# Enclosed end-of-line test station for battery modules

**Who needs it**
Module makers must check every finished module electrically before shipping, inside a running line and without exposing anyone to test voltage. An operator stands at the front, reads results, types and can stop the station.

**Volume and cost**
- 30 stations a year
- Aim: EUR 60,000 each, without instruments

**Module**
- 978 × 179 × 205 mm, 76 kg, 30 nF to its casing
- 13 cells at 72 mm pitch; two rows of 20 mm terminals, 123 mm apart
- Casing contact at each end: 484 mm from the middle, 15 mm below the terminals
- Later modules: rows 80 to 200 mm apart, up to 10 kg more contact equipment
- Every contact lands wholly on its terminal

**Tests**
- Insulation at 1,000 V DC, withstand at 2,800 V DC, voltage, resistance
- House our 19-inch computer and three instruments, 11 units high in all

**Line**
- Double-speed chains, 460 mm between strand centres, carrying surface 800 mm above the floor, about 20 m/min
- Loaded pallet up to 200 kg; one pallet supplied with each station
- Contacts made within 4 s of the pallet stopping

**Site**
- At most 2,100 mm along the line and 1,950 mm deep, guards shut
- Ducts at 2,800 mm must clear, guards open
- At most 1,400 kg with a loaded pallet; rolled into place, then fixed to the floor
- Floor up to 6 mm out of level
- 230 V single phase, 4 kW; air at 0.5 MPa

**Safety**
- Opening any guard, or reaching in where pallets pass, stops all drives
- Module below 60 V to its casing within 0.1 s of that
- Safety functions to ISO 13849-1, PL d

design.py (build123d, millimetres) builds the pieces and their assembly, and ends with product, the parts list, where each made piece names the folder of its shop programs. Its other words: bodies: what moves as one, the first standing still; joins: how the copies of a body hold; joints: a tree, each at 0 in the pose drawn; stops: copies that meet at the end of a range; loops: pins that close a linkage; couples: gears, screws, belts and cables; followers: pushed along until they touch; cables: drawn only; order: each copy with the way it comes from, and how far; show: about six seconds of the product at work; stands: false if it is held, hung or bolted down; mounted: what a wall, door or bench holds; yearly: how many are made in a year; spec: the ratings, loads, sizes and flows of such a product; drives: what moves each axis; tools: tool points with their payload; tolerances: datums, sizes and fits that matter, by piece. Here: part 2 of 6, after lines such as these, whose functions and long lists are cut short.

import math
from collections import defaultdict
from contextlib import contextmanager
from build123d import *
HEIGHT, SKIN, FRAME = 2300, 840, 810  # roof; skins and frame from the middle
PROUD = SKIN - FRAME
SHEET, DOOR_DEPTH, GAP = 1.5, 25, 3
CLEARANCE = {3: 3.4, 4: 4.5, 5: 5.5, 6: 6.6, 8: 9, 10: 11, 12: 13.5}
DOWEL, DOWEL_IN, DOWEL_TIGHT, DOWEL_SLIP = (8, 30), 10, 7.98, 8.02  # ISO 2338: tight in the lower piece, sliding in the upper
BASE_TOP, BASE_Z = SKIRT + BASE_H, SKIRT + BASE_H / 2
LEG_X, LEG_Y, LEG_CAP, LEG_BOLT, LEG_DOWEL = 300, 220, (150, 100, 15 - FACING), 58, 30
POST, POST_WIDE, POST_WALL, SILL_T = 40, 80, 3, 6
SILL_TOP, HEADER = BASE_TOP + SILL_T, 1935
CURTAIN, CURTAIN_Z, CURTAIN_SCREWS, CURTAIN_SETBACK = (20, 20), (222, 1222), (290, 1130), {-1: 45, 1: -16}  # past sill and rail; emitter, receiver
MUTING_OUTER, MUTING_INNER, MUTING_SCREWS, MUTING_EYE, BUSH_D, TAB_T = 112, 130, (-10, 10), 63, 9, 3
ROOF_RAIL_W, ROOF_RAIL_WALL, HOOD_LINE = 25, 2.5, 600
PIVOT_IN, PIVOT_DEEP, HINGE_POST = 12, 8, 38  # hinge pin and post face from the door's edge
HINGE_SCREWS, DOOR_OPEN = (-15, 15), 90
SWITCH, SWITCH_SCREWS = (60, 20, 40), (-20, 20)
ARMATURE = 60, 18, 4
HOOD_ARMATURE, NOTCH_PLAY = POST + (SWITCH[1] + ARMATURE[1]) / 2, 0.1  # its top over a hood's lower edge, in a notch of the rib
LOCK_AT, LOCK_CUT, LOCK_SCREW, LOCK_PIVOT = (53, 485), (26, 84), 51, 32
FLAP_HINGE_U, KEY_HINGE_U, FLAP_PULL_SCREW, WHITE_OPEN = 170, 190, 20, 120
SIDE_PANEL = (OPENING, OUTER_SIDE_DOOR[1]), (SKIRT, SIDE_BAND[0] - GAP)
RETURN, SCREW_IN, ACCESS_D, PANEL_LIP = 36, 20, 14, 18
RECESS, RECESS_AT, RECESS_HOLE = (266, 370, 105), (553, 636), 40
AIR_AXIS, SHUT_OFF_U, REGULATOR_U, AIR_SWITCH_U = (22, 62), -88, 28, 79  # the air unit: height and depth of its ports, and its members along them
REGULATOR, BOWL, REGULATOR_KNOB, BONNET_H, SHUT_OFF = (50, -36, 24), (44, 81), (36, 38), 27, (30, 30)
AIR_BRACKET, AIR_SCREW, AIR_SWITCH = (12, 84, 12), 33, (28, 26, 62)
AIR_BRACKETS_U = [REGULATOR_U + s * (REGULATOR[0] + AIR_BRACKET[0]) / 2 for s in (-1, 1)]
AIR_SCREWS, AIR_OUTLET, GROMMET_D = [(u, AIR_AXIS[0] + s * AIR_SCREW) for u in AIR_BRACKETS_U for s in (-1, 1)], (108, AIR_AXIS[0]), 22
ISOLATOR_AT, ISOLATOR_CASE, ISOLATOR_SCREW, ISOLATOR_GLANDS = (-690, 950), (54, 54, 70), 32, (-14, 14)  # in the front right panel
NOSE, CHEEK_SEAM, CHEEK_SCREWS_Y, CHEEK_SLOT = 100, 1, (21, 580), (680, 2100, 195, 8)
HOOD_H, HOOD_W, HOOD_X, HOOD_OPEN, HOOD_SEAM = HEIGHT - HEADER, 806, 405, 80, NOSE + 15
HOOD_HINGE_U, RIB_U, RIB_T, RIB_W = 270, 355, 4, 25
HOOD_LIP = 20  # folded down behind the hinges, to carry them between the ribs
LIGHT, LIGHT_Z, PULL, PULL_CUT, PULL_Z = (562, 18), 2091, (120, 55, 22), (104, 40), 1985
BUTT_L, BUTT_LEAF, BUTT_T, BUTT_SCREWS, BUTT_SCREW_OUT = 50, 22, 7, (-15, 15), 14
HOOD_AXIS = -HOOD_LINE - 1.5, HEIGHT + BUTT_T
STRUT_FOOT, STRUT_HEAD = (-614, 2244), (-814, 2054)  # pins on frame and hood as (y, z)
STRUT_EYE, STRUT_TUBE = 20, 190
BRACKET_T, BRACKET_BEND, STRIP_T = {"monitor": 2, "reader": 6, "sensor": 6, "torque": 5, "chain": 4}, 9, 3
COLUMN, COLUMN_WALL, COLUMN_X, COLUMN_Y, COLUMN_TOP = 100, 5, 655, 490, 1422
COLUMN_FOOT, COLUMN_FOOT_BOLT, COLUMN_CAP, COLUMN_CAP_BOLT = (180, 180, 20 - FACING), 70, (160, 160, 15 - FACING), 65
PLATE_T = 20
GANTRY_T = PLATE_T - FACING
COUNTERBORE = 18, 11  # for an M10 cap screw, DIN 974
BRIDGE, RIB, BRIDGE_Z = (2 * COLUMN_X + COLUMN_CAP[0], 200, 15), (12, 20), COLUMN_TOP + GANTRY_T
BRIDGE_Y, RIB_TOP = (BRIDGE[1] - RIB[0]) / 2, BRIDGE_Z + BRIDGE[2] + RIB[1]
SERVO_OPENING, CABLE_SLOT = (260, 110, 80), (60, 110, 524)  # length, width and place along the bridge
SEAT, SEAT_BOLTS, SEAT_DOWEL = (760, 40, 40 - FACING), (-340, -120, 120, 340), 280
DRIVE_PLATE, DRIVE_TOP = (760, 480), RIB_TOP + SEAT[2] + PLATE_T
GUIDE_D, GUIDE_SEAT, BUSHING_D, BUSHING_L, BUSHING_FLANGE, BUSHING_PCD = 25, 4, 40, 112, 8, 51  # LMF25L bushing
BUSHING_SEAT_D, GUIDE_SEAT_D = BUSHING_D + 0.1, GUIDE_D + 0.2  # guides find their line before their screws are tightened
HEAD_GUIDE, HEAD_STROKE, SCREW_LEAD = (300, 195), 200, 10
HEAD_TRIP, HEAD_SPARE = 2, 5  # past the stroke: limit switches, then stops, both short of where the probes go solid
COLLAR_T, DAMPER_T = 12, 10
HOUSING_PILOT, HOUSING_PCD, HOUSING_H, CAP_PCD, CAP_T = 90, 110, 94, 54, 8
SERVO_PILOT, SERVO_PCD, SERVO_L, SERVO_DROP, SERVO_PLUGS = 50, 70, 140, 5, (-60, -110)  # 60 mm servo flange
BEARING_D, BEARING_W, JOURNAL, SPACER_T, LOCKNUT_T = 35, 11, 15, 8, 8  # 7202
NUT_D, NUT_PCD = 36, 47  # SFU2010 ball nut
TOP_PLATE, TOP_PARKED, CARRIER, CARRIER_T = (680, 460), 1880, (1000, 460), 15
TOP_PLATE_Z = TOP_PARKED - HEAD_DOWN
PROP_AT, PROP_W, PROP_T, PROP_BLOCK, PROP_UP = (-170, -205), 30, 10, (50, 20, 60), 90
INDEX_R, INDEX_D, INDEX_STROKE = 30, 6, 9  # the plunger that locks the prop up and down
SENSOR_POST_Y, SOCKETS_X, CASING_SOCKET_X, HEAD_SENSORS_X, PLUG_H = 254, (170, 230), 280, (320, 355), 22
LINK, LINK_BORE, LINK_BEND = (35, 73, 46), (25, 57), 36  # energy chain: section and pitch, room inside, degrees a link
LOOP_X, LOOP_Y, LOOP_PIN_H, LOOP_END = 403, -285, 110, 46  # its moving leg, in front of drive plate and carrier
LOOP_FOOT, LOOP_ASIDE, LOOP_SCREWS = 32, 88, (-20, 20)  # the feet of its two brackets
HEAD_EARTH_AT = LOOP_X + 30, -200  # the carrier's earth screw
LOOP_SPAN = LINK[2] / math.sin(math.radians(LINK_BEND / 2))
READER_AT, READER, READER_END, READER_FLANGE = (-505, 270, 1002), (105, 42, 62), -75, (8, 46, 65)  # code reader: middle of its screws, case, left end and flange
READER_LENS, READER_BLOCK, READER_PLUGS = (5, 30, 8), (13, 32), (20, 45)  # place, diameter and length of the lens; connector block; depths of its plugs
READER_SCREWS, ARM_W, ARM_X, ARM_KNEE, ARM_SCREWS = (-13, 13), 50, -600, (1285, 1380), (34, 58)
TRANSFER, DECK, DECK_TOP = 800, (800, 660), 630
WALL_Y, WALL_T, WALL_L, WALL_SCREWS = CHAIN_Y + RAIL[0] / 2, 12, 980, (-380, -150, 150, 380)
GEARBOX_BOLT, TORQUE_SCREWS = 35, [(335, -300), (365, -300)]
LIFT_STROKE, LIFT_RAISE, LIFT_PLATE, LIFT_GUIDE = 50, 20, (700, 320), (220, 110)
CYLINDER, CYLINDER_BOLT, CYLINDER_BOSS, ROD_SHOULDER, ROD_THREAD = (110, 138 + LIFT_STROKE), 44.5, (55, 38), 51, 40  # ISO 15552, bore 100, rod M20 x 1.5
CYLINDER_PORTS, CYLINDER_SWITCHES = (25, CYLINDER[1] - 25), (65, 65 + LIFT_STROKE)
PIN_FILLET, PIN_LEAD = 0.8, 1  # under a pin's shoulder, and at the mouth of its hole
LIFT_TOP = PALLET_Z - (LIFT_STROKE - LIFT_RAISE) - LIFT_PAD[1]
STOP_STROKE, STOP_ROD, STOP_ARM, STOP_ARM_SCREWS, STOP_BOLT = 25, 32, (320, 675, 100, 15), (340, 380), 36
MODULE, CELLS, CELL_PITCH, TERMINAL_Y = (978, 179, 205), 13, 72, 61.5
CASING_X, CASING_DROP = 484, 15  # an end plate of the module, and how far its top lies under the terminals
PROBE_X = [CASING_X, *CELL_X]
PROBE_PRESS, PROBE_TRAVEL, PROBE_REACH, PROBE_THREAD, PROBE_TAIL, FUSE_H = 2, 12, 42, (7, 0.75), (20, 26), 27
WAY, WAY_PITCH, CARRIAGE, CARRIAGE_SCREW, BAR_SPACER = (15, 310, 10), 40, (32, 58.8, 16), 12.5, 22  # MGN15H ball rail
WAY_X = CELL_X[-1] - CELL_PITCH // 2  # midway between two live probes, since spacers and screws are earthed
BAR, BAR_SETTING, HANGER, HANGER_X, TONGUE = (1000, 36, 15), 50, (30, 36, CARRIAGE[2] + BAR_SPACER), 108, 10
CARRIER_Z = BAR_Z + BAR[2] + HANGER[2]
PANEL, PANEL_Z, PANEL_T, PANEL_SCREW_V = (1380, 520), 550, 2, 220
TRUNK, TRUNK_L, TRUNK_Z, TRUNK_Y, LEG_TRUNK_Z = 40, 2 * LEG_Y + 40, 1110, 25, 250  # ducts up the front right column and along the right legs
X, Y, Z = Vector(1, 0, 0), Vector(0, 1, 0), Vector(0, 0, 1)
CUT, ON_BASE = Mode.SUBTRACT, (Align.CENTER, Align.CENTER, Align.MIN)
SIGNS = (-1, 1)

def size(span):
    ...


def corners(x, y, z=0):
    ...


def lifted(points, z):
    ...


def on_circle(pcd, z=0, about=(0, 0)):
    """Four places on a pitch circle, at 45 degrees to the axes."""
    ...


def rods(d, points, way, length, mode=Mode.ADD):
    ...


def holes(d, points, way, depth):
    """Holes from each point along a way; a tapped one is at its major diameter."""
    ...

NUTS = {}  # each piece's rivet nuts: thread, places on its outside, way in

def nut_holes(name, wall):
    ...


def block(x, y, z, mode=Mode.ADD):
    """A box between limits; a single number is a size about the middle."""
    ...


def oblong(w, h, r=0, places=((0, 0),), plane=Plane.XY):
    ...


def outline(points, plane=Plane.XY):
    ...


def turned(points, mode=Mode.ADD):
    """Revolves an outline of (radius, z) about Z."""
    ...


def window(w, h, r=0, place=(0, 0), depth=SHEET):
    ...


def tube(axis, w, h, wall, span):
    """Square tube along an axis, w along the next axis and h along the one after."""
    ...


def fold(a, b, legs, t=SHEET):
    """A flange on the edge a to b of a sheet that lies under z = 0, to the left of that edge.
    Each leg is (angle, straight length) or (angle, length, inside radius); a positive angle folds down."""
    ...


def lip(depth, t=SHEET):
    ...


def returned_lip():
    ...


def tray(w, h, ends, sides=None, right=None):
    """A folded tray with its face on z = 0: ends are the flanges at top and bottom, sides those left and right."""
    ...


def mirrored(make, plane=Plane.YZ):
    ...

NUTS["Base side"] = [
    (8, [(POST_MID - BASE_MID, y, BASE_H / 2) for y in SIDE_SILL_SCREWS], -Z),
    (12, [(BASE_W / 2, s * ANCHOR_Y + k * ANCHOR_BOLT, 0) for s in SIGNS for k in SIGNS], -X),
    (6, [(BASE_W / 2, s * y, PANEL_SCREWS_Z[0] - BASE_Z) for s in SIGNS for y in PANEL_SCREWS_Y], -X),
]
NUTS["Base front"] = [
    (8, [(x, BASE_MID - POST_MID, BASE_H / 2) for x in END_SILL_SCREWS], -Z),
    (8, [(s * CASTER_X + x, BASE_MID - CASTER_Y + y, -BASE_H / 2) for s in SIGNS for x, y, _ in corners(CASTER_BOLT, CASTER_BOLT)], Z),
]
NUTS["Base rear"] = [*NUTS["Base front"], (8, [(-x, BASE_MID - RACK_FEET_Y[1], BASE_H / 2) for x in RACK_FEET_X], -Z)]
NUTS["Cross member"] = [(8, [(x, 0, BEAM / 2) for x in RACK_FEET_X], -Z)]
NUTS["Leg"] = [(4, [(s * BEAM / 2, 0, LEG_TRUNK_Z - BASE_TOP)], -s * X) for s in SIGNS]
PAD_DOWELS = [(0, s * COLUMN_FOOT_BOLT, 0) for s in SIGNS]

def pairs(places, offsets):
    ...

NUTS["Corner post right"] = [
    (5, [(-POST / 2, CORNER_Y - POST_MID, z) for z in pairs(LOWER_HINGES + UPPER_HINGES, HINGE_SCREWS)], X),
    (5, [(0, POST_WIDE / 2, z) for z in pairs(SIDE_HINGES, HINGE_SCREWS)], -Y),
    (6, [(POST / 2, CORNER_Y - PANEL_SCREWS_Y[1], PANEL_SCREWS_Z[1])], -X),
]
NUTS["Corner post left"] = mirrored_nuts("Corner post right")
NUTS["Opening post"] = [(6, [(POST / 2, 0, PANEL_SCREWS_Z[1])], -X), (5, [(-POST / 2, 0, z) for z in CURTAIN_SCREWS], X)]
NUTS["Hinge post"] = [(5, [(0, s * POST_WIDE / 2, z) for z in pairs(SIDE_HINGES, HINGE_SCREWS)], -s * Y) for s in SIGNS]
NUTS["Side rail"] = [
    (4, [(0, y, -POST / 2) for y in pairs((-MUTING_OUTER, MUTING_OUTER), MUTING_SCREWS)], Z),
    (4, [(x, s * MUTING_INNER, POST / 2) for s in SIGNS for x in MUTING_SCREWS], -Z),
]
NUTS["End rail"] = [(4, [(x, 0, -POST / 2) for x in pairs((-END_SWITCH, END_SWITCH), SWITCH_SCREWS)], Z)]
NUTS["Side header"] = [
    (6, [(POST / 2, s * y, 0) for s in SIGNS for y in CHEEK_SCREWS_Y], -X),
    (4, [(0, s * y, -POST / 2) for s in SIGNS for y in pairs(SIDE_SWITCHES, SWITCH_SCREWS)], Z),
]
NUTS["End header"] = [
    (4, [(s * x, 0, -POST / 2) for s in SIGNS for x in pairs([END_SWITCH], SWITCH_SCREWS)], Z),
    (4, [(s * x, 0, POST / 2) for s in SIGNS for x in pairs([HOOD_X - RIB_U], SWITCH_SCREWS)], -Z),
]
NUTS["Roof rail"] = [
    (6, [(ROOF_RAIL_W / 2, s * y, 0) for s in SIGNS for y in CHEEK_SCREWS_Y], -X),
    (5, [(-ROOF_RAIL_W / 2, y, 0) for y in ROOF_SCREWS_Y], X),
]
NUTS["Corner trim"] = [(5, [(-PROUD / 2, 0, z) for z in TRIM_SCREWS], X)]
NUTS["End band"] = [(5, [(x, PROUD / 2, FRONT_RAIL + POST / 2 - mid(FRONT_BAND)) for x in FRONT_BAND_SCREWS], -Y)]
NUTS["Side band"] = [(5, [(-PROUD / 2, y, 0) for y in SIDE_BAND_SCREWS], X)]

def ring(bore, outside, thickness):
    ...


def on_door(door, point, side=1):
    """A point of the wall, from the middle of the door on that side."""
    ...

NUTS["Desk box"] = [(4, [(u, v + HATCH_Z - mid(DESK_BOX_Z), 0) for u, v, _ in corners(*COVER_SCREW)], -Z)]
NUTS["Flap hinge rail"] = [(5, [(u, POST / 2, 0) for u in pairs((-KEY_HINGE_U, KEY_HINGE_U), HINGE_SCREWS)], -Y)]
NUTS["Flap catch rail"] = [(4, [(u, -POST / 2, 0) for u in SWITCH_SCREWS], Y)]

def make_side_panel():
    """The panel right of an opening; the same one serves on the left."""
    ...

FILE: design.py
def make_switch_panel():
    u, v = on_door(SIDE_PANEL, ISOLATOR_AT, -1)
    with BuildPart() as piece:
        add(make_side_panel())
        window(ISOLATOR_CASE[0] + 1, ISOLATOR_CASE[1] + 1, 2, (u, v))
        holes(CLEARANCE[4], [(u + x, v + y, 0) for x, y, _ in corners(ISOLATOR_SCREW, ISOLATOR_SCREW)], -Z, SHEET)
    return piece.part


def make_main_switch():
    """Its terminals are shut in the case, behind two glands."""
    w, h, deep = ISOLATOR_CASE
    with BuildPart() as piece:
        extrude(oblong(76, 76, 6), 8)
        extrude(oblong(w, h, 4), -deep)
        rods(22, [(u, 0, -deep) for u in ISOLATOR_GLANDS], -Z, 18)
        holes(10.1, [(0, 0, 8)], -Z, 20)
        holes(16.1, [(0, 0, -4)], -Z, 8)
        holes(4, corners(ISOLATOR_SCREW, ISOLATOR_SCREW), Z, 6)
    return piece.part


def make_switch_handle():
    with BuildPart() as piece:
        turned([(0, -11.9), (8, -11.9), (8, -4.1), (5, -4.1), (5, 8.1), (30, 8.1), (30, 14), (0, 14)])
        extrude(oblong(14, 60, 5, plane=Plane.XY.offset(14)), 22)
        holes(8.5, [(-7, 16, 24)], X, 14)  # for a padlock
    return piece.part


def make_air_box():
    """Turned so that its rim meets the panel."""
    w, h, deep = RECESS[0] + 2 * SHEET + 2, RECESS[1] + 2 * SHEET + 2, RECESS[2]
    with BuildPart() as piece:
        tray(w, h, lip(deep))
        holes(RECESS_HOLE, [(w / 2 - 50, -h / 2, -deep / 2)], Y, SHEET)
        holes(CLEARANCE[5], [(-u, v, 0) for u, v in AIR_SCREWS], -Z, SHEET)
        holes(GROMMET_D, [(-AIR_OUTLET[0], AIR_OUTLET[1], 0)], -Z, SHEET)
    return piece.part


def make_grommet():
    r = GROMMET_D / 2
    with BuildPart() as piece:
        turned([(r - 3, -4), (r, -4), (r + 1, -SHEET), (r, -SHEET), (r, 0), (r + 3, 0), (r + 2, 2.5), (r - 3, 2.5)])
    return piece.part


def make_cable_bush():
    """Lines a cable's way through both walls of a tube."""
    r, low = BUSH_D / 2, 0.5 - POST
    with BuildPart() as piece:
        turned([(r - 2, low), (r - 0.2, low), (r - 0.2, -POST_WALL - 3), (r + 0.7, -POST_WALL), (r, -POST_WALL), (r, 0), (r + 2.5, 0), (r + 2, 2), (r - 2, 2)])
    return piece.part


AIR_BRACKET_HOLES = [(0, s * AIR_SCREW, -AIR_AXIS[1]) for s in SIGNS]


# The members of the air unit have their origins on the line of its ports, with y up and z toward the operator; its knobs are drawn fixed
def turned_upright(points, mode=Mode.ADD):
    """Revolves an outline of (radius, y) about Y."""
    revolve(outline(points), Axis.Y, mode=mode)


def hexagon(flats, span):
    """A union nut on the line of the ports."""
    with BuildSketch(Plane.YZ.offset(span[0])) as sketch:
        RegularPolygon(flats / 2, 6, major_radius=False)
    extrude(sketch.sketch, size(span))


def flutes(d, count, radius, span):
    holes(d, [Vector(radius, span[0], 0).rotate(Axis.Y, k * 360 / count) for k in range(count)], Y, size(span))


def make_shut_off_valve():
    """With its inlet elbow, the silencer under it and the nipple to the filter."""
    (w, h), reach = SHUT_OFF, AIR_BRACKETS_U[0] - AIR_BRACKET[0] / 2 - SHUT_OFF_U
    with BuildPart() as piece:
        extrude(oblong(w, w, 5, plane=Plane.XZ.offset(-10)), h)
        turned_upright([(0, 10), (18, 10), (18, 26), (16, 28), (0, 28)])
        turned_upright([(0, -20), (9, -20), (9, -26), (13, -26), (13, -52), (10, -57), (0, -57)])
        flutes(3, 10, 13, (-48, -30))
        rods(17, [(0, 0, 0)], X, reach)
        for span in ((w / 2, w / 2 + 9), (reach - 9, reach)):
            hexagon(22, span)
        hexagon(20, (-w / 2 - 6, -w / 2))
        rods(16, [(-w / 2 - 6, 0, 0)], -X, 16)
        rods(14, [(-w / 2 - 14, 0, 0)], -Y, 26)
        holes(10, [(-w / 2 - 14, -26, 0)], Y, 14)  # push-in fitting for the site's hose
    return piece.part


def make_shut_off_knob():
    with BuildPart() as piece:
        turned_upright([(0, 28), (16, 28), (16, 31), (0, 31)])
        extrude(oblong(SHUT_OFF[0], 12, 4, plane=Plane.XZ.offset(-31)), -7)
    return piece.part


def make_air_bracket():
    """Clamps two members together and carries them; its foot lies on the recess's back."""
    w, h, t = AIR_BRACKET
    with BuildPart() as piece:
        rods(32, [(-w / 2, 0, 0)], X, w)
        block(w, 16, (-AIR_AXIS[1], 0))
        block(w, h, (-AIR_AXIS[1], t - AIR_AXIS[1]))
        holes(5, AIR_BRACKET_HOLES, Z, 10)
    return piece.part


def make_regulator_body():
    w, low, high = REGULATOR
    with BuildPart() as piece:
        extrude(oblong(w, w, 3, plane=Plane.XZ.offset(-low)), low - high)
        chamfer(piece.edges().group_by(Axis.Y)[-1], 2)
    return piece.part


def make_regulator_bonnet():
    low, top = REGULATOR[2], REGULATOR[2] + BONNET_H
    with BuildPart() as piece:
        turned_upright([(0, low), (22, low), (22, low + 6), (18, low + 12), (18, top - 8), (21, top - 8), (21, top - 2), (15, top - 2), (15, top), (0, top)])
        flutes(4, 12, 22, (top - 8, top - 2))
    return piece.part


def make_regulator_knob():
    r, low = REGULATOR_KNOB[0] / 2, REGULATOR[2] + BONNET_H
    top = low + REGULATOR_KNOB[1]
    with BuildPart() as piece:
        turned_upright([(0, low), (r, low), (r, top - 3), (r - 3, top), (0, top)])
        flutes(3, 16, r + 0.5, (top - 14, top))
    return piece.part


def make_filter_bowl():
    """In its guard, whose slots show the water."""
    r, top = BOWL[0] / 2, REGULATOR[1]
    low = top - BOWL[1]
    with BuildPart() as piece:
        turned_upright([(0, top), (r + 2, top), (r + 2, top - 12), (r, top - 14), (r, low), (0, low)])
        flutes(9, 6, r + 2, (low + 12, top - 24))
    return piece.part


def make_bowl_drain():
    r, top = BOWL[0] / 2, REGULATOR[1] - BOWL[1]
    with BuildPart() as piece:
        turned_upright([(0, top), (r, top), (r, top - 10), (r - 4, top - 18), (9, top - 24), (9, top - 32), (4, top - 32), (4, top - 40), (0, top - 40)])
        holes(4, [(0, top - 40, 0)], Y, 8)
    return piece.part


def make_pressure_gauge():
    face = REGULATOR[0] / 2
    with BuildPart() as piece:
        turned([(0, face), (8, face), (8, face + 3), (20, face + 3), (20, face + 16), (18, face + 16), (18, face + 14), (0, face + 14)])
    return piece.part


def make_pressure_switch():
    """On its block, with the outlet elbow that points through the recess's back."""
    (w, deep, h), outlet = AIR_SWITCH, AIR_OUTLET[0] - AIR_SWITCH_U
    with BuildPart() as piece:
        block(w, deep, deep)
        extrude(oblong(w - 8, deep - 4, 3, plane=Plane.XZ), -h)
        rods(16, [(0, 0, 0)], X, outlet + 8)
        rods(14, [(outlet, 0, 0)], -Z, 24)
    return piece.part


def make_cheek_right():
    """Right of the seam, with its rounded corner at the right; the origin is on the seam, at the bottom."""
    bend = 2 * SHEET
    a, b = (CHEEK_SEAM, bend), (SKIN - bend, HOOD_H - bend)
    screws = [(u, v, 0) for u in CHEEK_SCREWS_Y for v in (POST / 2, HOOD_H - POST / 2)]
    with BuildPart() as piece:
        with BuildSketch() as face:
            Polygon(a, (b[0], a[1]), b, (a[0], b[1]), align=None)
            fillet(face.vertices().sort_by_distance(b)[0], NOSE - bend)
        extrude(amount=-SHEET)
        fold(a, (b[0], a[1]), returned_lip())
        fold((b[0], a[1]), (b[0], HOOD_H - NOSE - 1), lip(PROUD))
        fold((SKIN - NOSE - 1, b[1]), (a[0], b[1]), returned_lip())
        holes(CLEARANCE[6], screws, -Z, PROUD)
        holes(ACCESS_D, screws, -Z, SHEET)
    return piece.part


def make_cheek_left():
    return mirrored(make_cheek_right)


def make_slotted_cheek():
    u, z, length, width = CHEEK_SLOT
    with BuildPart() as piece:
        add(make_cheek_right())
        with BuildSketch():
            with Locations((u, z - HEADER)):
                SlotOverall(length, width, rotation=90)
        extrude(amount=-SHEET, mode=CUT)
    return piece.part


def make_cheek_nose():
    """The rolled strip that closes a cheek's round corner."""
    with BuildPart() as piece:
        with BuildSketch():
            Circle(NOSE)
            Circle(NOSE - 2 * SHEET, mode=CUT)
            Rectangle(NOSE, NOSE, align=(Align.MIN, Align.MIN), mode=Mode.INTERSECT)
        extrude(amount=-PROUD)
    return piece.part


def make_hood():
    """The origin is in the middle of the lower edge."""
    x, low, high = HOOD_W / 2, 2 * SHEET, HOOD_H - NOSE
    with BuildPart() as piece:
        extrude(oblong(HOOD_W, high - low, 0, [(0, (high + low) / 2)]), -SHEET)
        fold((-x, low), (x, low), lip(DOOR_DEPTH))
        fold((x, high), (-x, high), [(90, HOOD_SEAM - NOSE, NOSE - SHEET)])
        window(*LIGHT, 1, (0, LIGHT_Z - HEADER))
        window(*PULL_CUT, 1, (0, PULL_Z - HEADER))
    return piece.part


def make_hood_top():
    """The strip behind the seam, with a lip along its hinged edge; y runs in from the hood's face."""
    x, bend = HOOD_W / 2, SKIN - HOOD_LINE - GAP - 2 * SHEET
    with BuildPart() as piece:
        block(HOOD_W, (HOOD_SEAM, bend), (-SHEET, 0))
        fold((x, bend), (-x, bend), lip(HOOD_LIP))
        holes(CLEARANCE[4], [(u, SKIN + HOOD_AXIS[0] - BUTT_SCREW_OUT, 0) for u in pairs((-HOOD_HINGE_U, HOOD_HINGE_U), BUTT_SCREWS)], -Z, SHEET)
    return piece.part


def make_hood_rib():
    """x runs in from the hood's face, y up from its lower edge."""
    pin, end = (SKIN + STRUT_HEAD[0], STRUT_HEAD[1] - HEADER), SKIN - HOOD_LINE - 10
    with BuildPart() as piece:
        with BuildSketch() as sketch:
            Polygon((SHEET, 8), (RIB_W, 8), (RIB_W, HOOD_H - RIB_W), (end, HOOD_H - RIB_W), (end, HOOD_H - SHEET), (SHEET, HOOD_H - SHEET), align=None)
            fillet(sketch.vertices().sort_by_distance((0, HOOD_H))[0], NOSE - SHEET)
            fillet(sketch.vertices().sort_by_distance((RIB_W, HOOD_H - RIB_W))[0], NOSE - RIB_W)
            with Locations(pin):
                Circle(14)
        extrude(amount=RIB_T)
        holes(6, [pin], Z, RIB_T)
        block((DOOR_DEPTH - ARMATURE[2], RIB_W), (HOOD_ARMATURE - ARMATURE[1] - NOTCH_PLAY, HOOD_ARMATURE + NOTCH_PLAY), (0, RIB_T), CUT)
    return piece.part


def make_light_strip():
    with BuildPart() as piece:
        extrude(oblong(LIGHT[0] - 1, LIGHT[1] - 1, 1), SHEET + 1)
        block(LIGHT[0] + 24, LIGHT[1] + 20, (-10, 0))
    return piece.part


# ---------------------------------------------------------------- hinges, struts, switches and lock
HINGE_FACE = HINGE_POST - PIVOT_IN
HINGE_HOLES = [(HINGE_FACE + 4, v, PIVOT_DEEP - PROUD - POST / 2) for v in HINGE_SCREWS]


def make_hinge_arm():
    """The pin runs along y and the door lies toward +x; fully open, the door's flange lands on the arm's back."""
    back = SHEET - PIVOT_IN
    with BuildPart() as piece:
        extrude(outline([(0, 4), (HINGE_FACE + 4, 4), (HINGE_FACE + 4, -30), (HINGE_FACE, -30), (HINGE_FACE, back), (9, back), (6, -3), (0, -3)], Plane.XZ), 12, both=True)
        rods(9, [(0, -12, 0)], Y, 24)
        block((HINGE_FACE, HINGE_FACE + 4), 50, (-54, -28))
        holes(5.1, [(0, -12, 0)], Y, 24)
        holes(CLEARANCE[5], HINGE_HOLES, -X, 4)
    return piece.part


def make_hinge_lug():
    with BuildPart() as piece:
        for s in SIGNS:
            block((-5, 5), (s * 12.2, s * 27), (0, PIVOT_DEEP - SHEET))
            rods(10, [(0, s * 12.2, 0)], s * Y, 14.8)
        rods(5, [(0, -13, 0)], Y, 26)
    return piece.part


def butt_holes(side):
    return [(u, side * BUTT_SCREW_OUT, -BUTT_T) for u in BUTT_SCREWS]


def fixed_leaf(angle):
    """The pin runs along x; the horns on the knuckles stop the other leaf at the angle."""
    horn = [(0, 0), (0, -4), (7, -4), (7, 8), (8 * math.tan(math.radians(angle - 90)), 8)]
    with BuildPart() as piece:
        block(BUTT_L, (5.5, BUTT_LEAF), (-BUTT_T, 0))
        for s in SIGNS:
            rods(10, [(s * 12.2, 0, 0)], s * X, BUTT_L / 2 - 12.2)
            extrude(outline(horn, Plane.YZ.offset(s * 12.2)), BUTT_L / 2 - 12.2, dir=s * X)
        rods(4, [(-13, 0, 0)], X, 26)
        holes(4, butt_holes(1), Z, 6)
    return piece.part


def make_butt_leaf_fixed():
    return fixed_leaf(90)


def make_friction_leaf_fixed():
    return fixed_leaf(WHITE_OPEN)


def make_butt_leaf_moving():
    with BuildPart() as piece:
        block(BUTT_L, (-BUTT_LEAF, -5.5), (-BUTT_T, 0))
        block(24, (-7, 0), (-4.5, 0))
        rods(10, [(-12, 0, 0)], X, 24)
        holes(4.1, [(-12, 0, 0)], X, 24)
        holes(4, butt_holes(-1), Z, 6)
    return piece.part


def strut_length(angle):
    head = Vector(HOOD_AXIS) + (Vector(STRUT_HEAD) - Vector(HOOD_AXIS)).rotate(Axis.Z, -angle)
    return (head - Vector(STRUT_FOOT)).length


STRUT_SHUT, STRUT_STROKE = strut_length(0), strut_length(HOOD_OPEN) - strut_length(0)


def strut_eye(x):
    rods(14, [(x, 0, -STRUT_EYE / 2)], Z, STRUT_EYE)
    holes(8.1, [(x, 0, -STRUT_EYE / 2)], Z, STRUT_EYE)


def make_strut_tube():
    with BuildPart() as piece:
        rods(8, [(5, 0, 0)], X, 20)
        rods(15, [(20, 0, 0)], X, STRUT_TUBE - 20)
        holes(12, [(26, 0, 0)], X, STRUT_TUBE - 36)
        holes(6.1, [(26, 0, 0)], X, STRUT_TUBE)
        strut_eye(0)
    return piece.part


def make_strut_rod():
    piston = STRUT_TUBE - 10 - STRUT_STROKE
    with BuildPart() as piece:
        rods(6, [(piston, 0, 0)], X, STRUT_SHUT - 5 - piston)
        rods(11.9, [(piston, 0, 0)], -X, 8)
        strut_eye(STRUT_SHUT)
    return piece.part


def make_shoulder_screw():
    with BuildPart() as piece:
        long = STRUT_EYE + 0.2
        turned([(0, -11), (3, -11), (3, 0), (4, 0), (4, long), (6.5, long), (6.5, long + 5.5), (0, long + 5.5)])
        with BuildSketch(Plane.XY.offset(long + 5.5)):
            RegularPolygon(2, 6, major_radius=False)
        extrude(amount=-3, mode=CUT)
    return piece.part


SWITCH_REACH = PROUD - DOOR_DEPTH + POST / 2


def make_guard_switch():
    """Screwed under y = 0; its face, toward +z, senses and holds the guard's armature."""
    with BuildPart() as piece:
        extrude(oblong(SWITCH[0], SWITCH[2], 3, [(0, SWITCH_REACH - SWITCH[2] / 2)], Plane.XZ), SWITCH[1])
        holes(CLEARANCE[4], [(u, 0, 0) for u in SWITCH_SCREWS], -Y, SWITCH[1])
    return piece.part


def make_armature():
    """Hangs from a door's top flange, or lies across a hood's inner rib, in front of the guard switch's magnet."""
    w, h, t = ARMATURE
    with BuildPart() as piece:
        block(w, (-h, 0), (0, t))
    return piece.part


def make_flap_catch():
    with BuildPart() as piece:
        block(SWITCH[0] - 6, (-TAB_T, 0), 16)
        block(26, (-12, 0), (-8, SWITCH_REACH))
        holes(CLEARANCE[4], [(u, 0, 0) for u in SWITCH_SCREWS], -Y, TAB_T)
    return piece.part


def light_curtain(setback):
    """Its two tabs lie on a post's inner face, z = 0; y is the height, and the beams run along x."""
    w, deep = CURTAIN
    with BuildPart() as piece:
        block((setback - w / 2, setback + w / 2), CURTAIN_Z, (TAB_T, TAB_T + deep))
        for z in CURTAIN_SCREWS:
            block((min(setback, 0) - w / 2, max(setback, 0) + w / 2), (z - 15, z + 15), (0, TAB_T))
        holes(CLEARANCE[5], [(0, z, 0) for z in CURTAIN_SCREWS], Z, TAB_T)
    return piece.part


def make_curtain_emitter():
    return light_curtain(CURTAIN_SETBACK[-1])


def make_curtain_receiver():
    return light_curtain(CURTAIN_SETBACK[1])


def make_muting_sensor():
    """Looks down at the pallet from the end of its tab."""
    with BuildPart() as piece:
        block((-18, MUTING_EYE), 24, (-TAB_T, 0))
        block((MUTING_EYE - 15, MUTING_EYE + 15), 24, (-20, 0))
        rods(14, [(MUTING_EYE, 0, -20)], -Z, 2)
        holes(CLEARANCE[4], [(x, 0, 0) for x in MUTING_SCREWS], -Z, TAB_T)
    return piece.part


LOCK_REACH = PROUD + POST + 1.5  # the cam clears the welded post by 1.5


def make_lock_case():
    with BuildPart() as piece:
        extrude(oblong(40, 120, 8), 7)
        extrude(oblong(LOCK_CUT[0] - 0.6, LOCK_CUT[1] - 0.6, 3), -20)
        rods(22, [(0, -38, 7)], Z, 2)
        block((-5, -2), (LOCK_PIVOT - 12, LOCK_PIVOT - 8.2), (-23.2, -20))  # stops, a quarter turn apart
        block((8.2, 12), (LOCK_PIVOT + 2, LOCK_PIVOT + 5), (-23.2, -20))
        holes(12.1, [(0, LOCK_PIVOT, 7)], -Z, 27)
        holes(4, [(0, s * LOCK_SCREW, 0) for s in SIGNS], Z, 6)
    return piece.part


def make_lock_handle():
    with BuildPart() as piece:
        extrude(oblong(20, 66, 5, [(0, -21)], Plane.XY.offset(7.2)), 6)
        rods(12, [(0, 0, 8)], -Z, 8 + LOCK_REACH)
        rods(16, [(0, 0, -20.2)], -Z, 3)
        block(4, (-12, 0), (-23.2, -20.2))
        block(8, 8, (-LOCK_REACH - 2.8, -LOCK_REACH))
        holes(5, [(0, 0, -LOCK_REACH - 2.8)], Z, 12)
    return piece.part


def make_lock_cam():
    with BuildPart() as piece:
        extrude(oblong(58, 20, 6, [(-19, 0)]), -3)
        window(8.1, 8.1, depth=3)
    return piece.part


# ---------------------------------------------------------------- gantry
COLUMN_Z = BASE_TOP + 2 * COLUMN_FOOT[2]


NUTS["Column"] = [(6, [(0, -COLUMN / 2, PANEL_Z + s * PANEL_SCREW_V) for s in SIGNS], Y)]
NUTS["Column ducts"] = [(4, [(-COLUMN / 2, y, TRUNK_Z + z) for y, z, _ in corners(TRUNK_Y, LEG_Y)], X)]
BRIDGE_DOWELS = [(-s * COLUMN_CAP_BOLT, s * COLUMN_Y, 0) for s in SIGNS]
SEAT_DOWELS = [(s * SEAT_DOWEL, s * BRIDGE_Y, 0) for s in SIGNS]
LOOP_FEET = {s: [(x + s * (LINK[0] / 2 + LOOP_FOOT), LOOP_Y - s * LOOP_ASIDE + y, 0) for y in LOOP_SCREWS] for s, x in zip(SIGNS, (LOOP_X, LOOP_X + LOOP_SPAN))}  # on carrier and gantry
GANTRY_BOLTS = [(x, s * COLUMN_Y + y, 0) for s in SIGNS for x, y, _ in corners(COLUMN_CAP_BOLT, COLUMN_CAP_BOLT)]
GANTRY_TAPS = [(COLUMN_X + ARM_X, READER_AT[1] + y, 0) for y in ARM_SCREWS] + [(x - COLUMN_X, y, 0) for x, y, _ in LOOP_FEET[1]]


def make_column():
    with BuildPart() as piece:
        tube("Z", COLUMN, COLUMN, COLUMN_WALL, (COLUMN_Z, COLUMN_TOP - COLUMN_CAP[2]))
        nut_holes("Column", COLUMN_WALL)
        nut_holes("Column ducts", COLUMN_WALL)
    return piece.part

def make_column_foot():
    with BuildPart() as piece:
        extrude(oblong(COLUMN_FOOT[0] - 8, COLUMN_FOOT[1] - 8, 5), -COLUMN_FOOT[2])
        holes(CLEARANCE[12], corners(COLUMN_FOOT_BOLT, COLUMN_FOOT_BOLT), -Z, COLUMN_FOOT[2])
        holes(DOWEL_SLIP, PAD_DOWELS, -Z, COLUMN_FOOT[2])
    return piece.part


def make_column_cap():
    with BuildPart() as piece:
        extrude(oblong(*COLUMN_CAP[:2], 5), COLUMN_CAP[2])
        holes(10, corners(COLUMN_CAP_BOLT, COLUMN_CAP_BOLT), Z, COLUMN_CAP[2])
        holes(DOWEL_TIGHT, [(COLUMN_CAP_BOLT, 0, 0)], Z, COLUMN_CAP[2])
    return piece.part


def make_gantry_plate():
    """The left one takes the reader's arm, the right one the energy chain."""
    with BuildPart() as piece:
        extrude(oblong(COLUMN_CAP[0], 2 * COLUMN_Y + COLUMN_CAP[1], 5), -GANTRY_T)
        with Locations(*GANTRY_BOLTS):
            CounterBoreHole(CLEARANCE[10] / 2, COUNTERBORE[0] / 2, COUNTERBORE[1])
        holes(6, GANTRY_TAPS, -Z, GANTRY_T)
        holes(DOWEL_SLIP, BRIDGE_DOWELS, -Z, GANTRY_T)
    return piece.part


def make_bridge_plate():
    """Spans both gantry plates; the servo hangs through it."""
    with BuildPart() as piece:
        extrude(oblong(*BRIDGE[:2]), BRIDGE[2])
        for long, w, x in (SERVO_OPENING, CABLE_SLOT):
            extrude(oblong(long, w, 20, [(x, 0)]), BRIDGE[2], mode=CUT)
    return piece.part


def make_bridge_rib():
    with BuildPart() as piece:
        block(BRIDGE[0], RIB[0], (0, RIB[1]))
    return piece.part


def make_bridge_seat():
    with BuildPart() as piece:
        extrude(oblong(*SEAT[:2]), SEAT[2])
        holes(10, [(x, 0, 0) for x in SEAT_BOLTS], Z, SEAT[2])
        holes(DOWEL_TIGHT, [(x, 0, 0) for x, _, _ in SEAT_DOWELS], Z, SEAT[2])
    return piece.part


def make_reader_arm():
    """Hangs from the left gantry plate and steps in toward the module's label."""
    t, r, u = BRACKET_T["reader"], ARM_W / 2, ARM_X - READER_AT[0]
    low, high, top = (z - READER_AT[2] for z in (*ARM_KNEE, COLUMN_TOP))
    bend, side = top - t - BRACKET_BEND, [(0, -READER[1] / 2), (0, low), (u, high)]
    with BuildPart() as piece:
        extrude(outline([*[(x + r, y) for x, y in side], (u + r, bend), (u - r, bend), *[(x - r, y) for x, y in side[::-1]]]), t, dir=-Z)
        fold((u + r, bend), (u - r, bend), [(90, 55, BRACKET_BEND)], t)
        holes(CLEARANCE[4], [(0, v, 0) for v in READER_SCREWS], -Z, t)
        holes(CLEARANCE[6], [(u, top, -y) for y in ARM_SCREWS], -Y, t)
    return piece.part


def make_code_reader():
    """A finned case with an end flange; its back lies on z = 0, and it looks along z."""
    (long, h, deep), (t, flange_h, flange_deep), (x, d, reach) = READER, READER_FLANGE, READER_LENS
    with BuildPart() as piece:
        extrude(oblong(h, deep, 5, [(0, deep / 2)], Plane.YZ.offset(READER_END)), long)
        extrude(oblong(flange_h, flange_deep, 3, [(0, flange_deep / 2)], Plane.YZ.offset(READER_END)), t)
        extrude(oblong(4, 3, 0, [(s * h / 2, deep / 2 + 8 * k) for s in SIGNS for k in range(-2, 3)], Plane.YZ.offset(READER_END + 2 * t)), long - 3 * t, mode=CUT)
        rods(d + 4, [(x, 0, deep)], Z, reach)
        holes(d, [(x, 0, deep + reach)], -Z, 4)
        holes(4, [(0, v, 0) for v in READER_SCREWS], Z, 8)
    return piece.part


def make_reader_lens():
    x, d, reach = READER_LENS
    with BuildPart() as piece:
        rods(d, [(x, 0, READER[2] + reach - 4)], Z, 3)
    return piece.part


READER_SOCKETS = [(READER_END - READER_BLOCK[0] / 2, READER_BLOCK[1] - READER[1] / 2, z) for z in READER_PLUGS]


def make_reader_connector():
    """The block on the reader's end, with the plugs for 24 V and data standing up from it."""
    t, h = READER_BLOCK
    with BuildPart() as piece:
        extrude(oblong(h, READER[2], 3, [((h - READER[1]) / 2, READER_FLANGE[2] / 2)], Plane.YZ.offset(READER_END)), -t)
        rods(12, READER_SOCKETS, Y, 14)
        rods(9, READER_SOCKETS, Y, PLUG_H)
    return piece.part


# ---------------------------------------------------------------- guides of head and lift
def bushing_seats(guide):
    """Seats and screw holes for four flanged bushings, in a plate under z = 0."""
    holes(BUSHING_SEAT_D, corners(*guide), -Z, PLATE_T)
    holes(5, [p for c in corners(*guide) for p in on_circle(BUSHING_PCD, 0, c)], -Z, PLATE_T)


def guide_seats(guide, z, way):
    holes(GUIDE_SEAT_D, corners(*guide, z), way, GUIDE_SEAT)
    holes(CLEARANCE[10], corners(*guide, z), way, PLATE_T)


def make_ball_bushing():
    with BuildPart() as piece:
        r, bore, low = BUSHING_D / 2 - 0.01, GUIDE_D / 2 + 0.02, BUSHING_FLANGE - BUSHING_L
        turned([(bore, low), (r - 0.5, low), (r, low + 0.5), (r, 0), (31, 0), (31, BUSHING_FLANGE), (bore, BUSHING_FLANGE)])
        holes(CLEARANCE[5], on_circle(BUSHING_PCD), Z, BUSHING_FLANGE)
        holes(9, on_circle(BUSHING_PCD, BUSHING_FLANGE), -Z, 5)
    return piece.part


def guide_shaft(length, tapped_ends):
    with BuildPart() as piece:
        rods(GUIDE_D - 0.02, [(0, 0, 0)], -Z, length)
        chamfer(piece.edges().filter_by(GeomType.CIRCLE), 0.5)
        for z, way in [(0, -Z), (-length, Z)][:tapped_ends]:
            holes(10, [(0, 0, z)], way, 22)
            holes(8.5, [(0, 0, z)], way, 28)
    return piece.part


HEAD_SHAFT_L, LIFT_SHAFT_L = TOP_PLATE_Z - CARRIER_Z - CARRIER_T + 2 * GUIDE_SEAT, 295


def make_head_shaft():
    return guide_shaft(HEAD_SHAFT_L, 2)


def make_lift_shaft():
    return guide_shaft(LIFT_SHAFT_L, 1)


def make_clamp_collar():
    with BuildPart() as piece:
        with BuildSketch():
            Circle(22.5)
            Circle(GUIDE_D / 2 - 0.01, mode=CUT)
            Rectangle(23, 1.6, align=(Align.MIN, Align.CENTER), mode=CUT)
        extrude(amount=COLLAR_T)
    return piece.part


def make_damping_ring():
    return ring(26, 40, DAMPER_T)


# ---------------------------------------------------------------- probe head
PROP_BLOCK_Y = PROP_AT[1] + PROP_T + PROP_BLOCK[1] / 2
PROP_SCREWS = [(PROP_AT[0] + s * 17, PROP_BLOCK_Y, 0) for s in SIGNS]
POST_SCREWS = [(s * 12, SENSOR_POST_Y - 34, 0) for s in SIGNS]
WAY_HOLES = [(k - 3.5) * WAY_PITCH for k in range(8)]
WAY_SCREWS = [y for y in WAY_HOLES if abs(abs(y) - TERMINAL_Y) > CARRIAGE[1] / 2]  # those under the carriages stay empty
CARRIAGE_SCREWS = corners(CARRIAGE_SCREW, CARRIAGE_SCREW)


def make_drive_plate():
    with BuildPart() as piece:
        extrude(oblong(*DRIVE_PLATE, 15), -PLATE_T)
        bushing_seats(HEAD_GUIDE)
        holes(HOUSING_PILOT, [(0, 0, 0)], -Z, PLATE_T)
        holes(8, on_circle(HOUSING_PCD), -Z, PLATE_T)
        holes(CLEARANCE[10], [(x, s * BRIDGE_Y, 0) for x in SEAT_BOLTS for s in SIGNS], -Z, PLATE_T)
        holes(DOWEL_SLIP, SEAT_DOWELS, -Z, PLATE_T)
        holes(6, PROP_SCREWS + POST_SCREWS, -Z, PLATE_T)
    return piece.part


def make_screw_housing():
    """Carries the servo below and the screw's bearings above; z = 0 lies on the drive plate."""
    low, top, seat = -SERVO_DROP, HOUSING_H - 0.3, HOUSING_H - 2 * BEARING_W  # the bearings stand proud, so that the cap clamps them
    pilot, bore, race = HOUSING_PILOT / 2 - 0.07, SERVO_PILOT / 2, BEARING_D / 2
    with BuildPart() as piece:
        turned([(bore + 0.5, low), (pilot - 0.5, low), (pilot, low + 0.5), (pilot, 0), (65, 0), (65, 15), (42, 15), (42, top - 1), (41, top),
                (race + 0.5, top), (race, top - 0.5), (race, seat), (15, seat), (15, seat - 6), (bore, seat - 6), (bore, low + 0.5)])
        holes(CLEARANCE[8], on_circle(HOUSING_PCD), Z, 15)
        for points, way in ((on_circle(SERVO_PCD, low), Z), (on_circle(CAP_PCD, top), -Z)):
            holes(5, points, way, 12)
            holes(4.2, points, way, 16)
        holes(24, [(0, -42, 42)], Y, 84)  # for the key to the coupling's upper clamp screw
        holes(9, [(-30, -30, seat - SPACER_T - LOCKNUT_T / 2)], X + Y, 85)  # and to the locknut's set screws
    return piece.part


def make_bearing_cap():
    with BuildPart() as piece:
        turned([(15, 0), (35, 0), (35, CAP_T - 1), (34, CAP_T), (11, CAP_T), (11, 2), (15, 2)])
        holes(CLEARANCE[5], on_circle(CAP_PCD), Z, CAP_T)
    return piece.part


def make_bearing_outer_ring():
    with BuildPart() as piece:
        turned([(11.55, 0), (BEARING_D / 2, 0), (BEARING_D / 2, BEARING_W), (11.55, BEARING_W)])
    return piece.part


def make_bearing_inner_ring():
    with BuildPart() as piece:
        turned([(JOURNAL / 2, 0), (11.5, 0), (11.5, BEARING_W), (JOURNAL / 2, BEARING_W)])
    return piece.part


def make_bearing_spacer():
    """Brings the locknut out of the housing's neck, into the bore that takes its socket."""
    return ring(JOURNAL + 0.05, 22, SPACER_T)


def make_locknut():
    with BuildPart() as piece:
        turned([(JOURNAL / 2, 0), (11, 0), (12.5, -2), (12.5, -LOCKNUT_T), (JOURNAL / 2, -LOCKNUT_T)])
        with PolarLocations(12.5, 4, 45), Locations((0, 0, -LOCKNUT_T)):
            Box(4, 4, LOCKNUT_T, align=ON_BASE, mode=CUT)
    return piece.part


SCREW_L, JOURNAL_L = TOP_PARKED + 80 - DRIVE_TOP - HOUSING_H, 2 * BEARING_W + SPACER_T + LOCKNUT_T + 2


def make_ball_screw():
    """z = 0 is the shoulder on the bearings."""
    with BuildPart() as piece:
        turned([(0, -62), (5.5, -62), (6, -61.5), (6, -JOURNAL_L), (JOURNAL / 2, -JOURNAL_L), (JOURNAL / 2, 0), (10, 0), (10, SCREW_L - 1), (9, SCREW_L), (0, SCREW_L)])
        socket(8, SCREW_L, 8)  # to hold it against the locknut
    return piece.part


def make_ball_nut():
    with BuildPart() as piece:
        turned([(10.03, -10), (29, -10), (29, 0), (NUT_D / 2 - 0.02, 0), (NUT_D / 2 - 0.02, 49), (17, 50), (10.03, 50)])
        holes(CLEARANCE[6], on_circle(NUT_PCD), -Z, 10)
    return piece.part


def make_coupling():
    with BuildPart() as piece:
        turned([(7, 0), (17, 0), (17, 15), (13, 15), (13, 17), (17, 17), (17, 27), (13, 27), (13, 29), (17, 29), (17, 44), (6, 44), (6, 22), (7, 22)])
    return piece.part


def make_servo_case():
    """z = 0 is the flange's face."""
    with BuildPart() as piece:
        extrude(oblong(60, 60, 4), -8)
        with BuildSketch(Plane.XY.offset(-8)) as body:
            Rectangle(60, 60)
            chamfer(body.vertices(), 19)
        extrude(amount=8 - SERVO_L)
        rods(SERVO_PILOT - 0.02, [(0, 0, 0)], Z, 3)
        for z in SERVO_PLUGS:  # power and brake plug, encoder plug
            block((30, 42), 20, (z - 10, z + 10))
        holes(14.1, [(0, 0, 3)], -Z, 13)
        holes(40.2, [(0, 0, -10)], -Z, 60.2)
        holes(CLEARANCE[5], on_circle(SERVO_PCD), -Z, 8)
    return piece.part


def make_servo_rotor():
    with BuildPart() as piece:
        turned([(0, -70.1), (20, -70.1), (20, -10.1), (7, -10.1), (7, 29.5), (6.5, 30), (0, 30)])
    return piece.part


def make_top_plate():
    with BuildPart() as piece:
        extrude(oblong(*TOP_PLATE, 25), PLATE_T)
        extrude(oblong(190, 280, 25, [(s * 165, 0) for s in SIGNS]), PLATE_T, mode=CUT)
        guide_seats(HEAD_GUIDE, 0, Z)
        holes(NUT_D + 0.2, [(0, 0, 0)], Z, PLATE_T)
        holes(6, on_circle(NUT_PCD), Z, PLATE_T)
    return piece.part


def make_head_carrier():
    with BuildPart() as piece:
        with BuildSketch():
            RectangleRounded(*CARRIER, 25)
            with GridLocations(400, 260, 2, 2):
                RectangleRounded(140, 130, 25, mode=CUT)
            with Locations(*[(s * HANGER_X, -s * TERMINAL_Y) for s in SIGNS]):
                SlotOverall(2 * BAR_SETTING + HANGER[1], TONGUE, rotation=90, mode=CUT)
        extrude(amount=CARRIER_T)
        guide_seats(HEAD_GUIDE, CARRIER_T, -Z)
        holes(24, [(x, 0, 0) for x in SOCKETS_X], Z, CARRIER_T)
        holes(12, [(x, 0, 0) for x in (CASING_SOCKET_X, *HEAD_SENSORS_X)], Z, CARRIER_T)
        holes(6, LOOP_FEET[-1], Z, CARRIER_T)
        holes(5, [HEAD_EARTH_AT], Z, CARRIER_T)
        for d, depth in ((3, 8), (2.5, 11)):
            holes(d, [(s * WAY_X, y, 0) for s in SIGNS for y in WAY_SCREWS], Z, depth)
    return piece.part


def make_ball_rail():
    with BuildPart() as piece:
        extrude(oblong(*WAY[:2]), WAY[2])
        with Locations(*[(0, y, WAY[2]) for y in WAY_HOLES]):
            CounterBoreHole(1.75, 3, 4.5)
    return piece.part


def make_ball_carriage():
    w, long, h = CARRIAGE
    with BuildPart() as piece:
        block(w, long, (4, h))
        block(WAY[0] + 0.06, long, (4, WAY[2] + 0.03), CUT)
        holes(3, lifted(CARRIAGE_SCREWS, h), -Z, 4)
    return piece.part


def make_bar_spacer():
    with BuildPart() as piece:
        extrude(oblong(CARRIAGE[0], BAR[1]), BAR_SPACER)
        holes(CLEARANCE[3], CARRIAGE_SCREWS, Z, BAR_SPACER)
    return piece.part


HANGER_SCREWS = [(0, s * 10, 0) for s in SIGNS]


def make_bar_hanger():
    """The knob clamps it under the carrier; its tongue runs loose in the slot, whose ends stop the bar."""
    w, long, h = HANGER
    with BuildPart() as piece:
        extrude(oblong(w, long), h)
        with BuildSketch(Plane.XY.offset(h)):
            SlotOverall(long - 0.1, TONGUE - 1, rotation=90)
        extrude(amount=4)
        holes(6, [(0, 0, h + 4)], -Z, 18)
        holes(5, [(0, 0, h + 4)], -Z, 23)
        holes(5, HANGER_SCREWS, Z, 12)
        holes(4.2, HANGER_SCREWS, Z, 16)
    return piece.part


def make_star_knob():
    with BuildPart() as piece:
        turned([(0, -25), (3, -25), (3, 0), (10, 0), (10, 3), (7, 5), (7, 14), (0, 14)])
        with BuildSketch(Plane.XY.offset(14)):
            Circle(18)
            with PolarLocations(21, 7):
                Circle(6, mode=CUT)
        extrude(amount=12)
    return piece.part


def make_probe_bar():
    with BuildPart() as piece:
        extrude(oblong(*BAR[:2], 5), BAR[2])
        holes(PROBE_THREAD[0], [(x, 0, 0) for x in PROBE_X], Z, BAR[2])
        holes(CLEARANCE[5], [(HANGER_X, y, 0) for _, y, _ in HANGER_SCREWS], Z, BAR[2])
        holes(CLEARANCE[3], [(s * WAY_X + x, y, 0) for s in SIGNS for x, y, _ in CARRIAGE_SCREWS], Z, BAR[2])
    return piece.part


def make_probe_barrel():
    """z = 0 is the collar's face under the bar."""
    r, (thread, tail) = PROBE_THREAD[0] / 2, PROBE_TAIL
    with BuildPart() as piece:
        turned([(2.03, -23), (4.5, -23), (4.5, -4), (6, -4), (6, 0), (r, 0), (r, thread), (2, thread), (2, tail), (0, tail), (0, PROBE_TRAVEL - 17), (3, PROBE_TRAVEL - 17), (3, -21), (2.03, -21)])
    return piece.part


def make_probe_fuse():
    """Screwed on a probe's tail, so that no lead from a cell is unfused."""
    r, (thread, tail) = PROBE_THREAD[0] / 2, (z - BAR[2] for z in PROBE_TAIL)
    with BuildPart() as piece:
        turned([(r, 0), (6, 0), (6, FUSE_H - 1), (5, FUSE_H), (0, FUSE_H), (0, tail + 1), (2, tail + 1), (2, thread + 1), (r, thread + 1)])
    return piece.part


def plunger(reach, headed=True):
    tip = [(4, -reach), (4, 4 - reach), (2, 5 - reach)] if headed else [(2, -reach)]
    with BuildPart() as piece:
        turned([(0, -reach), *tip, (2, -21), (2.95, -21), (2.95, -17), (0, -17)])
    return piece.part


def make_probe_plunger():
    return plunger(PROBE_REACH)


def make_casing_plunger():
    """Touches the module's end plate: the return of the insulation test. Its plain tip stays on the plate with full play."""
    return plunger(PROBE_REACH + CASING_DROP, headed=False)


def make_probe_socket():
    """Circular multi-pin socket with its right-angle plug, screwed into the carrier from above."""
    with BuildPart() as piece:
        turned([(0, -CARRIER_T), (12, -CARRIER_T), (12, 0), (17, 0), (17, 5), (14, 5), (14, 8), (18, 8), (18, 32), (14, 36), (0, 36)])
        rods(20, [(0, 0, PLUG_H)], -Y, 32)
    return piece.part


def link_cheeks(inner, span):
    """Side plates round a pin at the start of the span: the inner pair carries the pin, the outer pair its eyes."""
    h, w, _ = LINK
    between = (w + LINK_BORE[1]) / 4
    low, high = (LINK_BORE[1] / 2, between - 0.2) if inner else (between, w / 2)
    for s in SIGNS:
        rods(h, [(0, s * low, span[0])], s * Y, high - low)
        block(h, (s * low, s * high), span)
        rods(10 if inner else 10.2, [(0, s * low, span[0])], s * Y, w / 2 - low, Mode.ADD if inner else CUT)


def link_frame(span):
    block(*LINK[:2], span)
    block(*LINK_BORE, span, CUT)


def make_chain_link():
    pitch = LINK[2]
    with BuildPart() as piece:
        link_frame((pitch / 2 - 5, pitch / 2 + 5))
        link_cheeks(True, (0, pitch / 2))
        link_cheeks(False, (pitch, pitch / 2))
    return piece.part


LINK_END_SCREWS = [(u, LOOP_PIN_H - LOOP_END + 8, 0) for u in LOOP_SCREWS]


def chain_end(inner):
    """Its back, toward +x, is screwed to a bracket; the cables are tied down in it."""
    with BuildPart() as piece:
        link_frame((-LOOP_END, 5 - LINK[2] / 2))
        block((-LINK[0] / 2, 0), LINK_BORE[1], (-LOOP_END, -LINK[2] / 2 - 5), CUT)
        link_cheeks(inner, (0, -LINK[2] / 2))
        holes(CLEARANCE[5], [(0, u, v - LOOP_PIN_H) for u, v, _ in LINK_END_SCREWS], X, LINK[0] / 2)
    return piece.part


def make_chain_end_fixed():
    return chain_end(False)


def make_chain_end_moving():
    return chain_end(True)


def make_chain_bracket():
    t, r = BRACKET_T["chain"], LINK[1] / 2
    low, top, far = t + BRACKET_BEND, LOOP_PIN_H - LINK[2] / 2, LOOP_ASIDE + r
    with BuildPart() as piece:
        extrude(outline([(-r, low), (far, low), (far, low + 20), (r, top), (-r, top)]), t, dir=-Z)
        fold((-r, low), (far, low), [(90, 32, BRACKET_BEND)], t)
        holes(5, LINK_END_SCREWS, -Z, t)
        holes(CLEARANCE[6], [(LOOP_ASIDE + u, 0, -LOOP_FOOT) for u in LOOP_SCREWS], Y, t)
    return piece.part


def make_barrel_sensor():
    """An M12 sensor that looks toward -z, with its locknut's face on z = 0."""
    with BuildPart() as piece:
        turned([(0, -22), (6, -22), (6, 28), (4, 30), (4, 36), (0, 36)])
        with BuildSketch():
            RegularPolygon(8.5, 6, major_radius=False)
        extrude(amount=4)
    return piece.part


HEAD_LIMITS = [TOP_PARKED + PLATE_T + HEAD_TRIP, TOP_PARKED - HEAD_STROKE - HEAD_TRIP]  # each trips when the top plate's edge reaches its axis


def make_sensor_post():
    h, t = HEAD_LIMITS[0] + 25 - DRIVE_TOP, BRACKET_T["sensor"]
    with BuildPart() as piece:
        block(50, (t + BRACKET_BEND, h), (-t, 0))
        fold((-25, t + BRACKET_BEND), (25, t + BRACKET_BEND), [(90, 35, BRACKET_BEND)], t)
        holes(12, [(0, z - DRIVE_TOP, 0) for z in HEAD_LIMITS], -Z, t)
        holes(CLEARANCE[6], [(x, 0, y - SENSOR_POST_Y) for x, y, _ in POST_SCREWS], Y, t)
    return piece.part


def make_service_prop():
    """Swings up about the origin until its heel stands on the drive plate; the plunger enters one hole when it lies, the other when it stands."""
    r, long, tab = PROP_W / 2, TOP_PARKED - DRIVE_TOP - PROP_W / 2 - 3, INDEX_R + 12
    with BuildPart() as piece:
        with BuildSketch() as sketch:
            Polygon((-r, -r), (long, -r), (long, r), (r, r), (r, tab), (-r, tab), align=None)
            fillet(sketch.vertices().sort_by_distance((-r, -r))[0], r)
            fillet(sketch.vertices().group_by(Axis.X)[-1] + sketch.vertices().group_by(Axis.Y)[-1], 8)
        extrude(amount=PROP_T)
        holes(8.2, [(0, 0, 0)], Z, PROP_T)
        holes(INDEX_D + 0.2, [(INDEX_R, 0, 0), (0, INDEX_R, 0)], Z, PROP_T)
    return piece.part


def make_index_plunger():
    """z = 0 is the block's face toward the prop."""
    bore, back = INDEX_D / 2 + 0.03, -PROP_BLOCK[1]
    with BuildPart() as piece:
        with BuildSketch(Plane.XY.offset(back)):
            RegularPolygon(7, 6, major_radius=False)
        extrude(amount=-8)
        rods(12, [(0, 0, back)], Z, -back - 1)
        holes(2 * bore, [(0, 0, 0)], -Z, 8 - back)
    return piece.part


def make_index_pin():
    r, knob = INDEX_D / 2, -PROP_BLOCK[1] - 8
    with BuildPart() as piece:
        turned([(0, INDEX_STROKE - 1), (r - 0.5, INDEX_STROKE - 1), (r, INDEX_STROKE - 2), (r, knob), (7, knob), (7, knob - 10), (12.5, knob - 13), (12.5, knob - 18), (0, knob - 20)])
    return piece.part


def make_prop_block():
    long, w, h = PROP_BLOCK
    with BuildPart() as piece:
        extrude(oblong(long, w), h)
        holes(CLEARANCE[6], [(x - PROP_AT[0], 0, 0) for x, _, _ in PROP_SCREWS], Z, h)
        holes(6, [(0, -w / 2, PROP_W / 2)], Y, w)
        holes(12, [(0, -w / 2, PROP_W / 2 + INDEX_R)], Y, w)
    return piece.part


def make_prop_pivot():
    with BuildPart() as piece:
        long = PROP_T + 0.2
        turned([(0, -11), (3, -11), (3, 0), (4, 0), (4, long), (6.5, long), (6.5, long + 5.5), (0, long + 5.5)])
    return piece.part


# ---------------------------------------------------------------- lift
DECK_DOWELS = [(s * LEG_X + LEG_BOLT, s * LEG_Y + LEG_DOWEL, 0) for s in SIGNS]


def make_deck():
    with BuildPart() as piece:
        extrude(oblong(*DECK, 15), -PLATE_T)
        bushing_seats(LIFT_GUIDE)
        holes(CYLINDER_BOSS[0] + 1, [(0, 0, 0)], -Z, PLATE_T)
        holes(DOWEL_SLIP, DECK_DOWELS, -Z, PLATE_T)
        holes(CLEARANCE[10], corners(CYLINDER_BOLT, CYLINDER_BOLT), -Z, PLATE_T)
        holes(10, [(x + s * LEG_BOLT, y, 0) for x, y, _ in corners(LEG_X, LEG_Y) for s in SIGNS], -Z, PLATE_T)
        holes(CLEARANCE[6], [(x, s * (WALL_Y + WALL_T / 2), 0) for x in WALL_SCREWS for s in SIGNS], -Z, PLATE_T)
        holes(8, TORQUE_SCREWS, -Z, PLATE_T)
        holes(10, [(x, s * 30, 0) for x in STOP_ARM_SCREWS for s in SIGNS], -Z, PLATE_T)
    return piece.part


PISTON_TOP = -55


def make_lift_cylinder():
    """z = 0 is the face under the deck."""
    w, long = CYLINDER
    with BuildPart() as piece:
        extrude(oblong(w, w, 10), -long)
        rods(CYLINDER_BOSS[0], [(0, 0, 0)], Z, CYLINDER_BOSS[1])
        holes(100, [(0, 0, PISTON_TOP)], -Z, LIFT_STROKE + 20)
        holes(25.06, [(0, 0, PISTON_TOP)], Z, CYLINDER_BOSS[1] - PISTON_TOP)
        holes(10, corners(CYLINDER_BOLT, CYLINDER_BOLT), -Z, 17)
        rods(24, [(0, -w / 2, -z) for z in CYLINDER_PORTS], -Y, 30)  # flow controls, each with a piloted check valve
        for z in CYLINDER_SWITCHES:
            block((w / 2, w / 2 + 5), 6, (-z - 12, 12 - z))
    return piece.part


JOINT_H = 70
JOINT_Z = LIFT_TOP - PLATE_T - JOINT_H


def make_lift_piston():
    with BuildPart() as piece:
        top = PISTON_TOP - LIFT_STROKE
        turned([(0, top - 20), (49.95, top - 20), (49.95, top), (12.5, top), (12.5, ROD_SHOULDER), (10, ROD_SHOULDER), (10, ROD_SHOULDER + ROD_THREAD), (0, ROD_SHOULDER + ROD_THREAD)])
    return piece.part


def make_floating_joint():
    with BuildPart() as piece:
        turned([(10, 0), (16, 0), (16, 24), (30, 28), (30, JOINT_H - 4), (26, JOINT_H), (6, JOINT_H), (6, JOINT_H - 24), (0, JOINT_H - 24), (0, 30), (10, 30)])
    return piece.part


def pin_holes(d, points, thickness):
    """Reamed for a locating pin's shank, and countersunk on top."""
    with Locations(*[(x, y, thickness) for x, y, _ in points]):
        CounterSinkHole(d / 2 - 2, d / 2 - 2 + PIN_LEAD, thickness, 90)
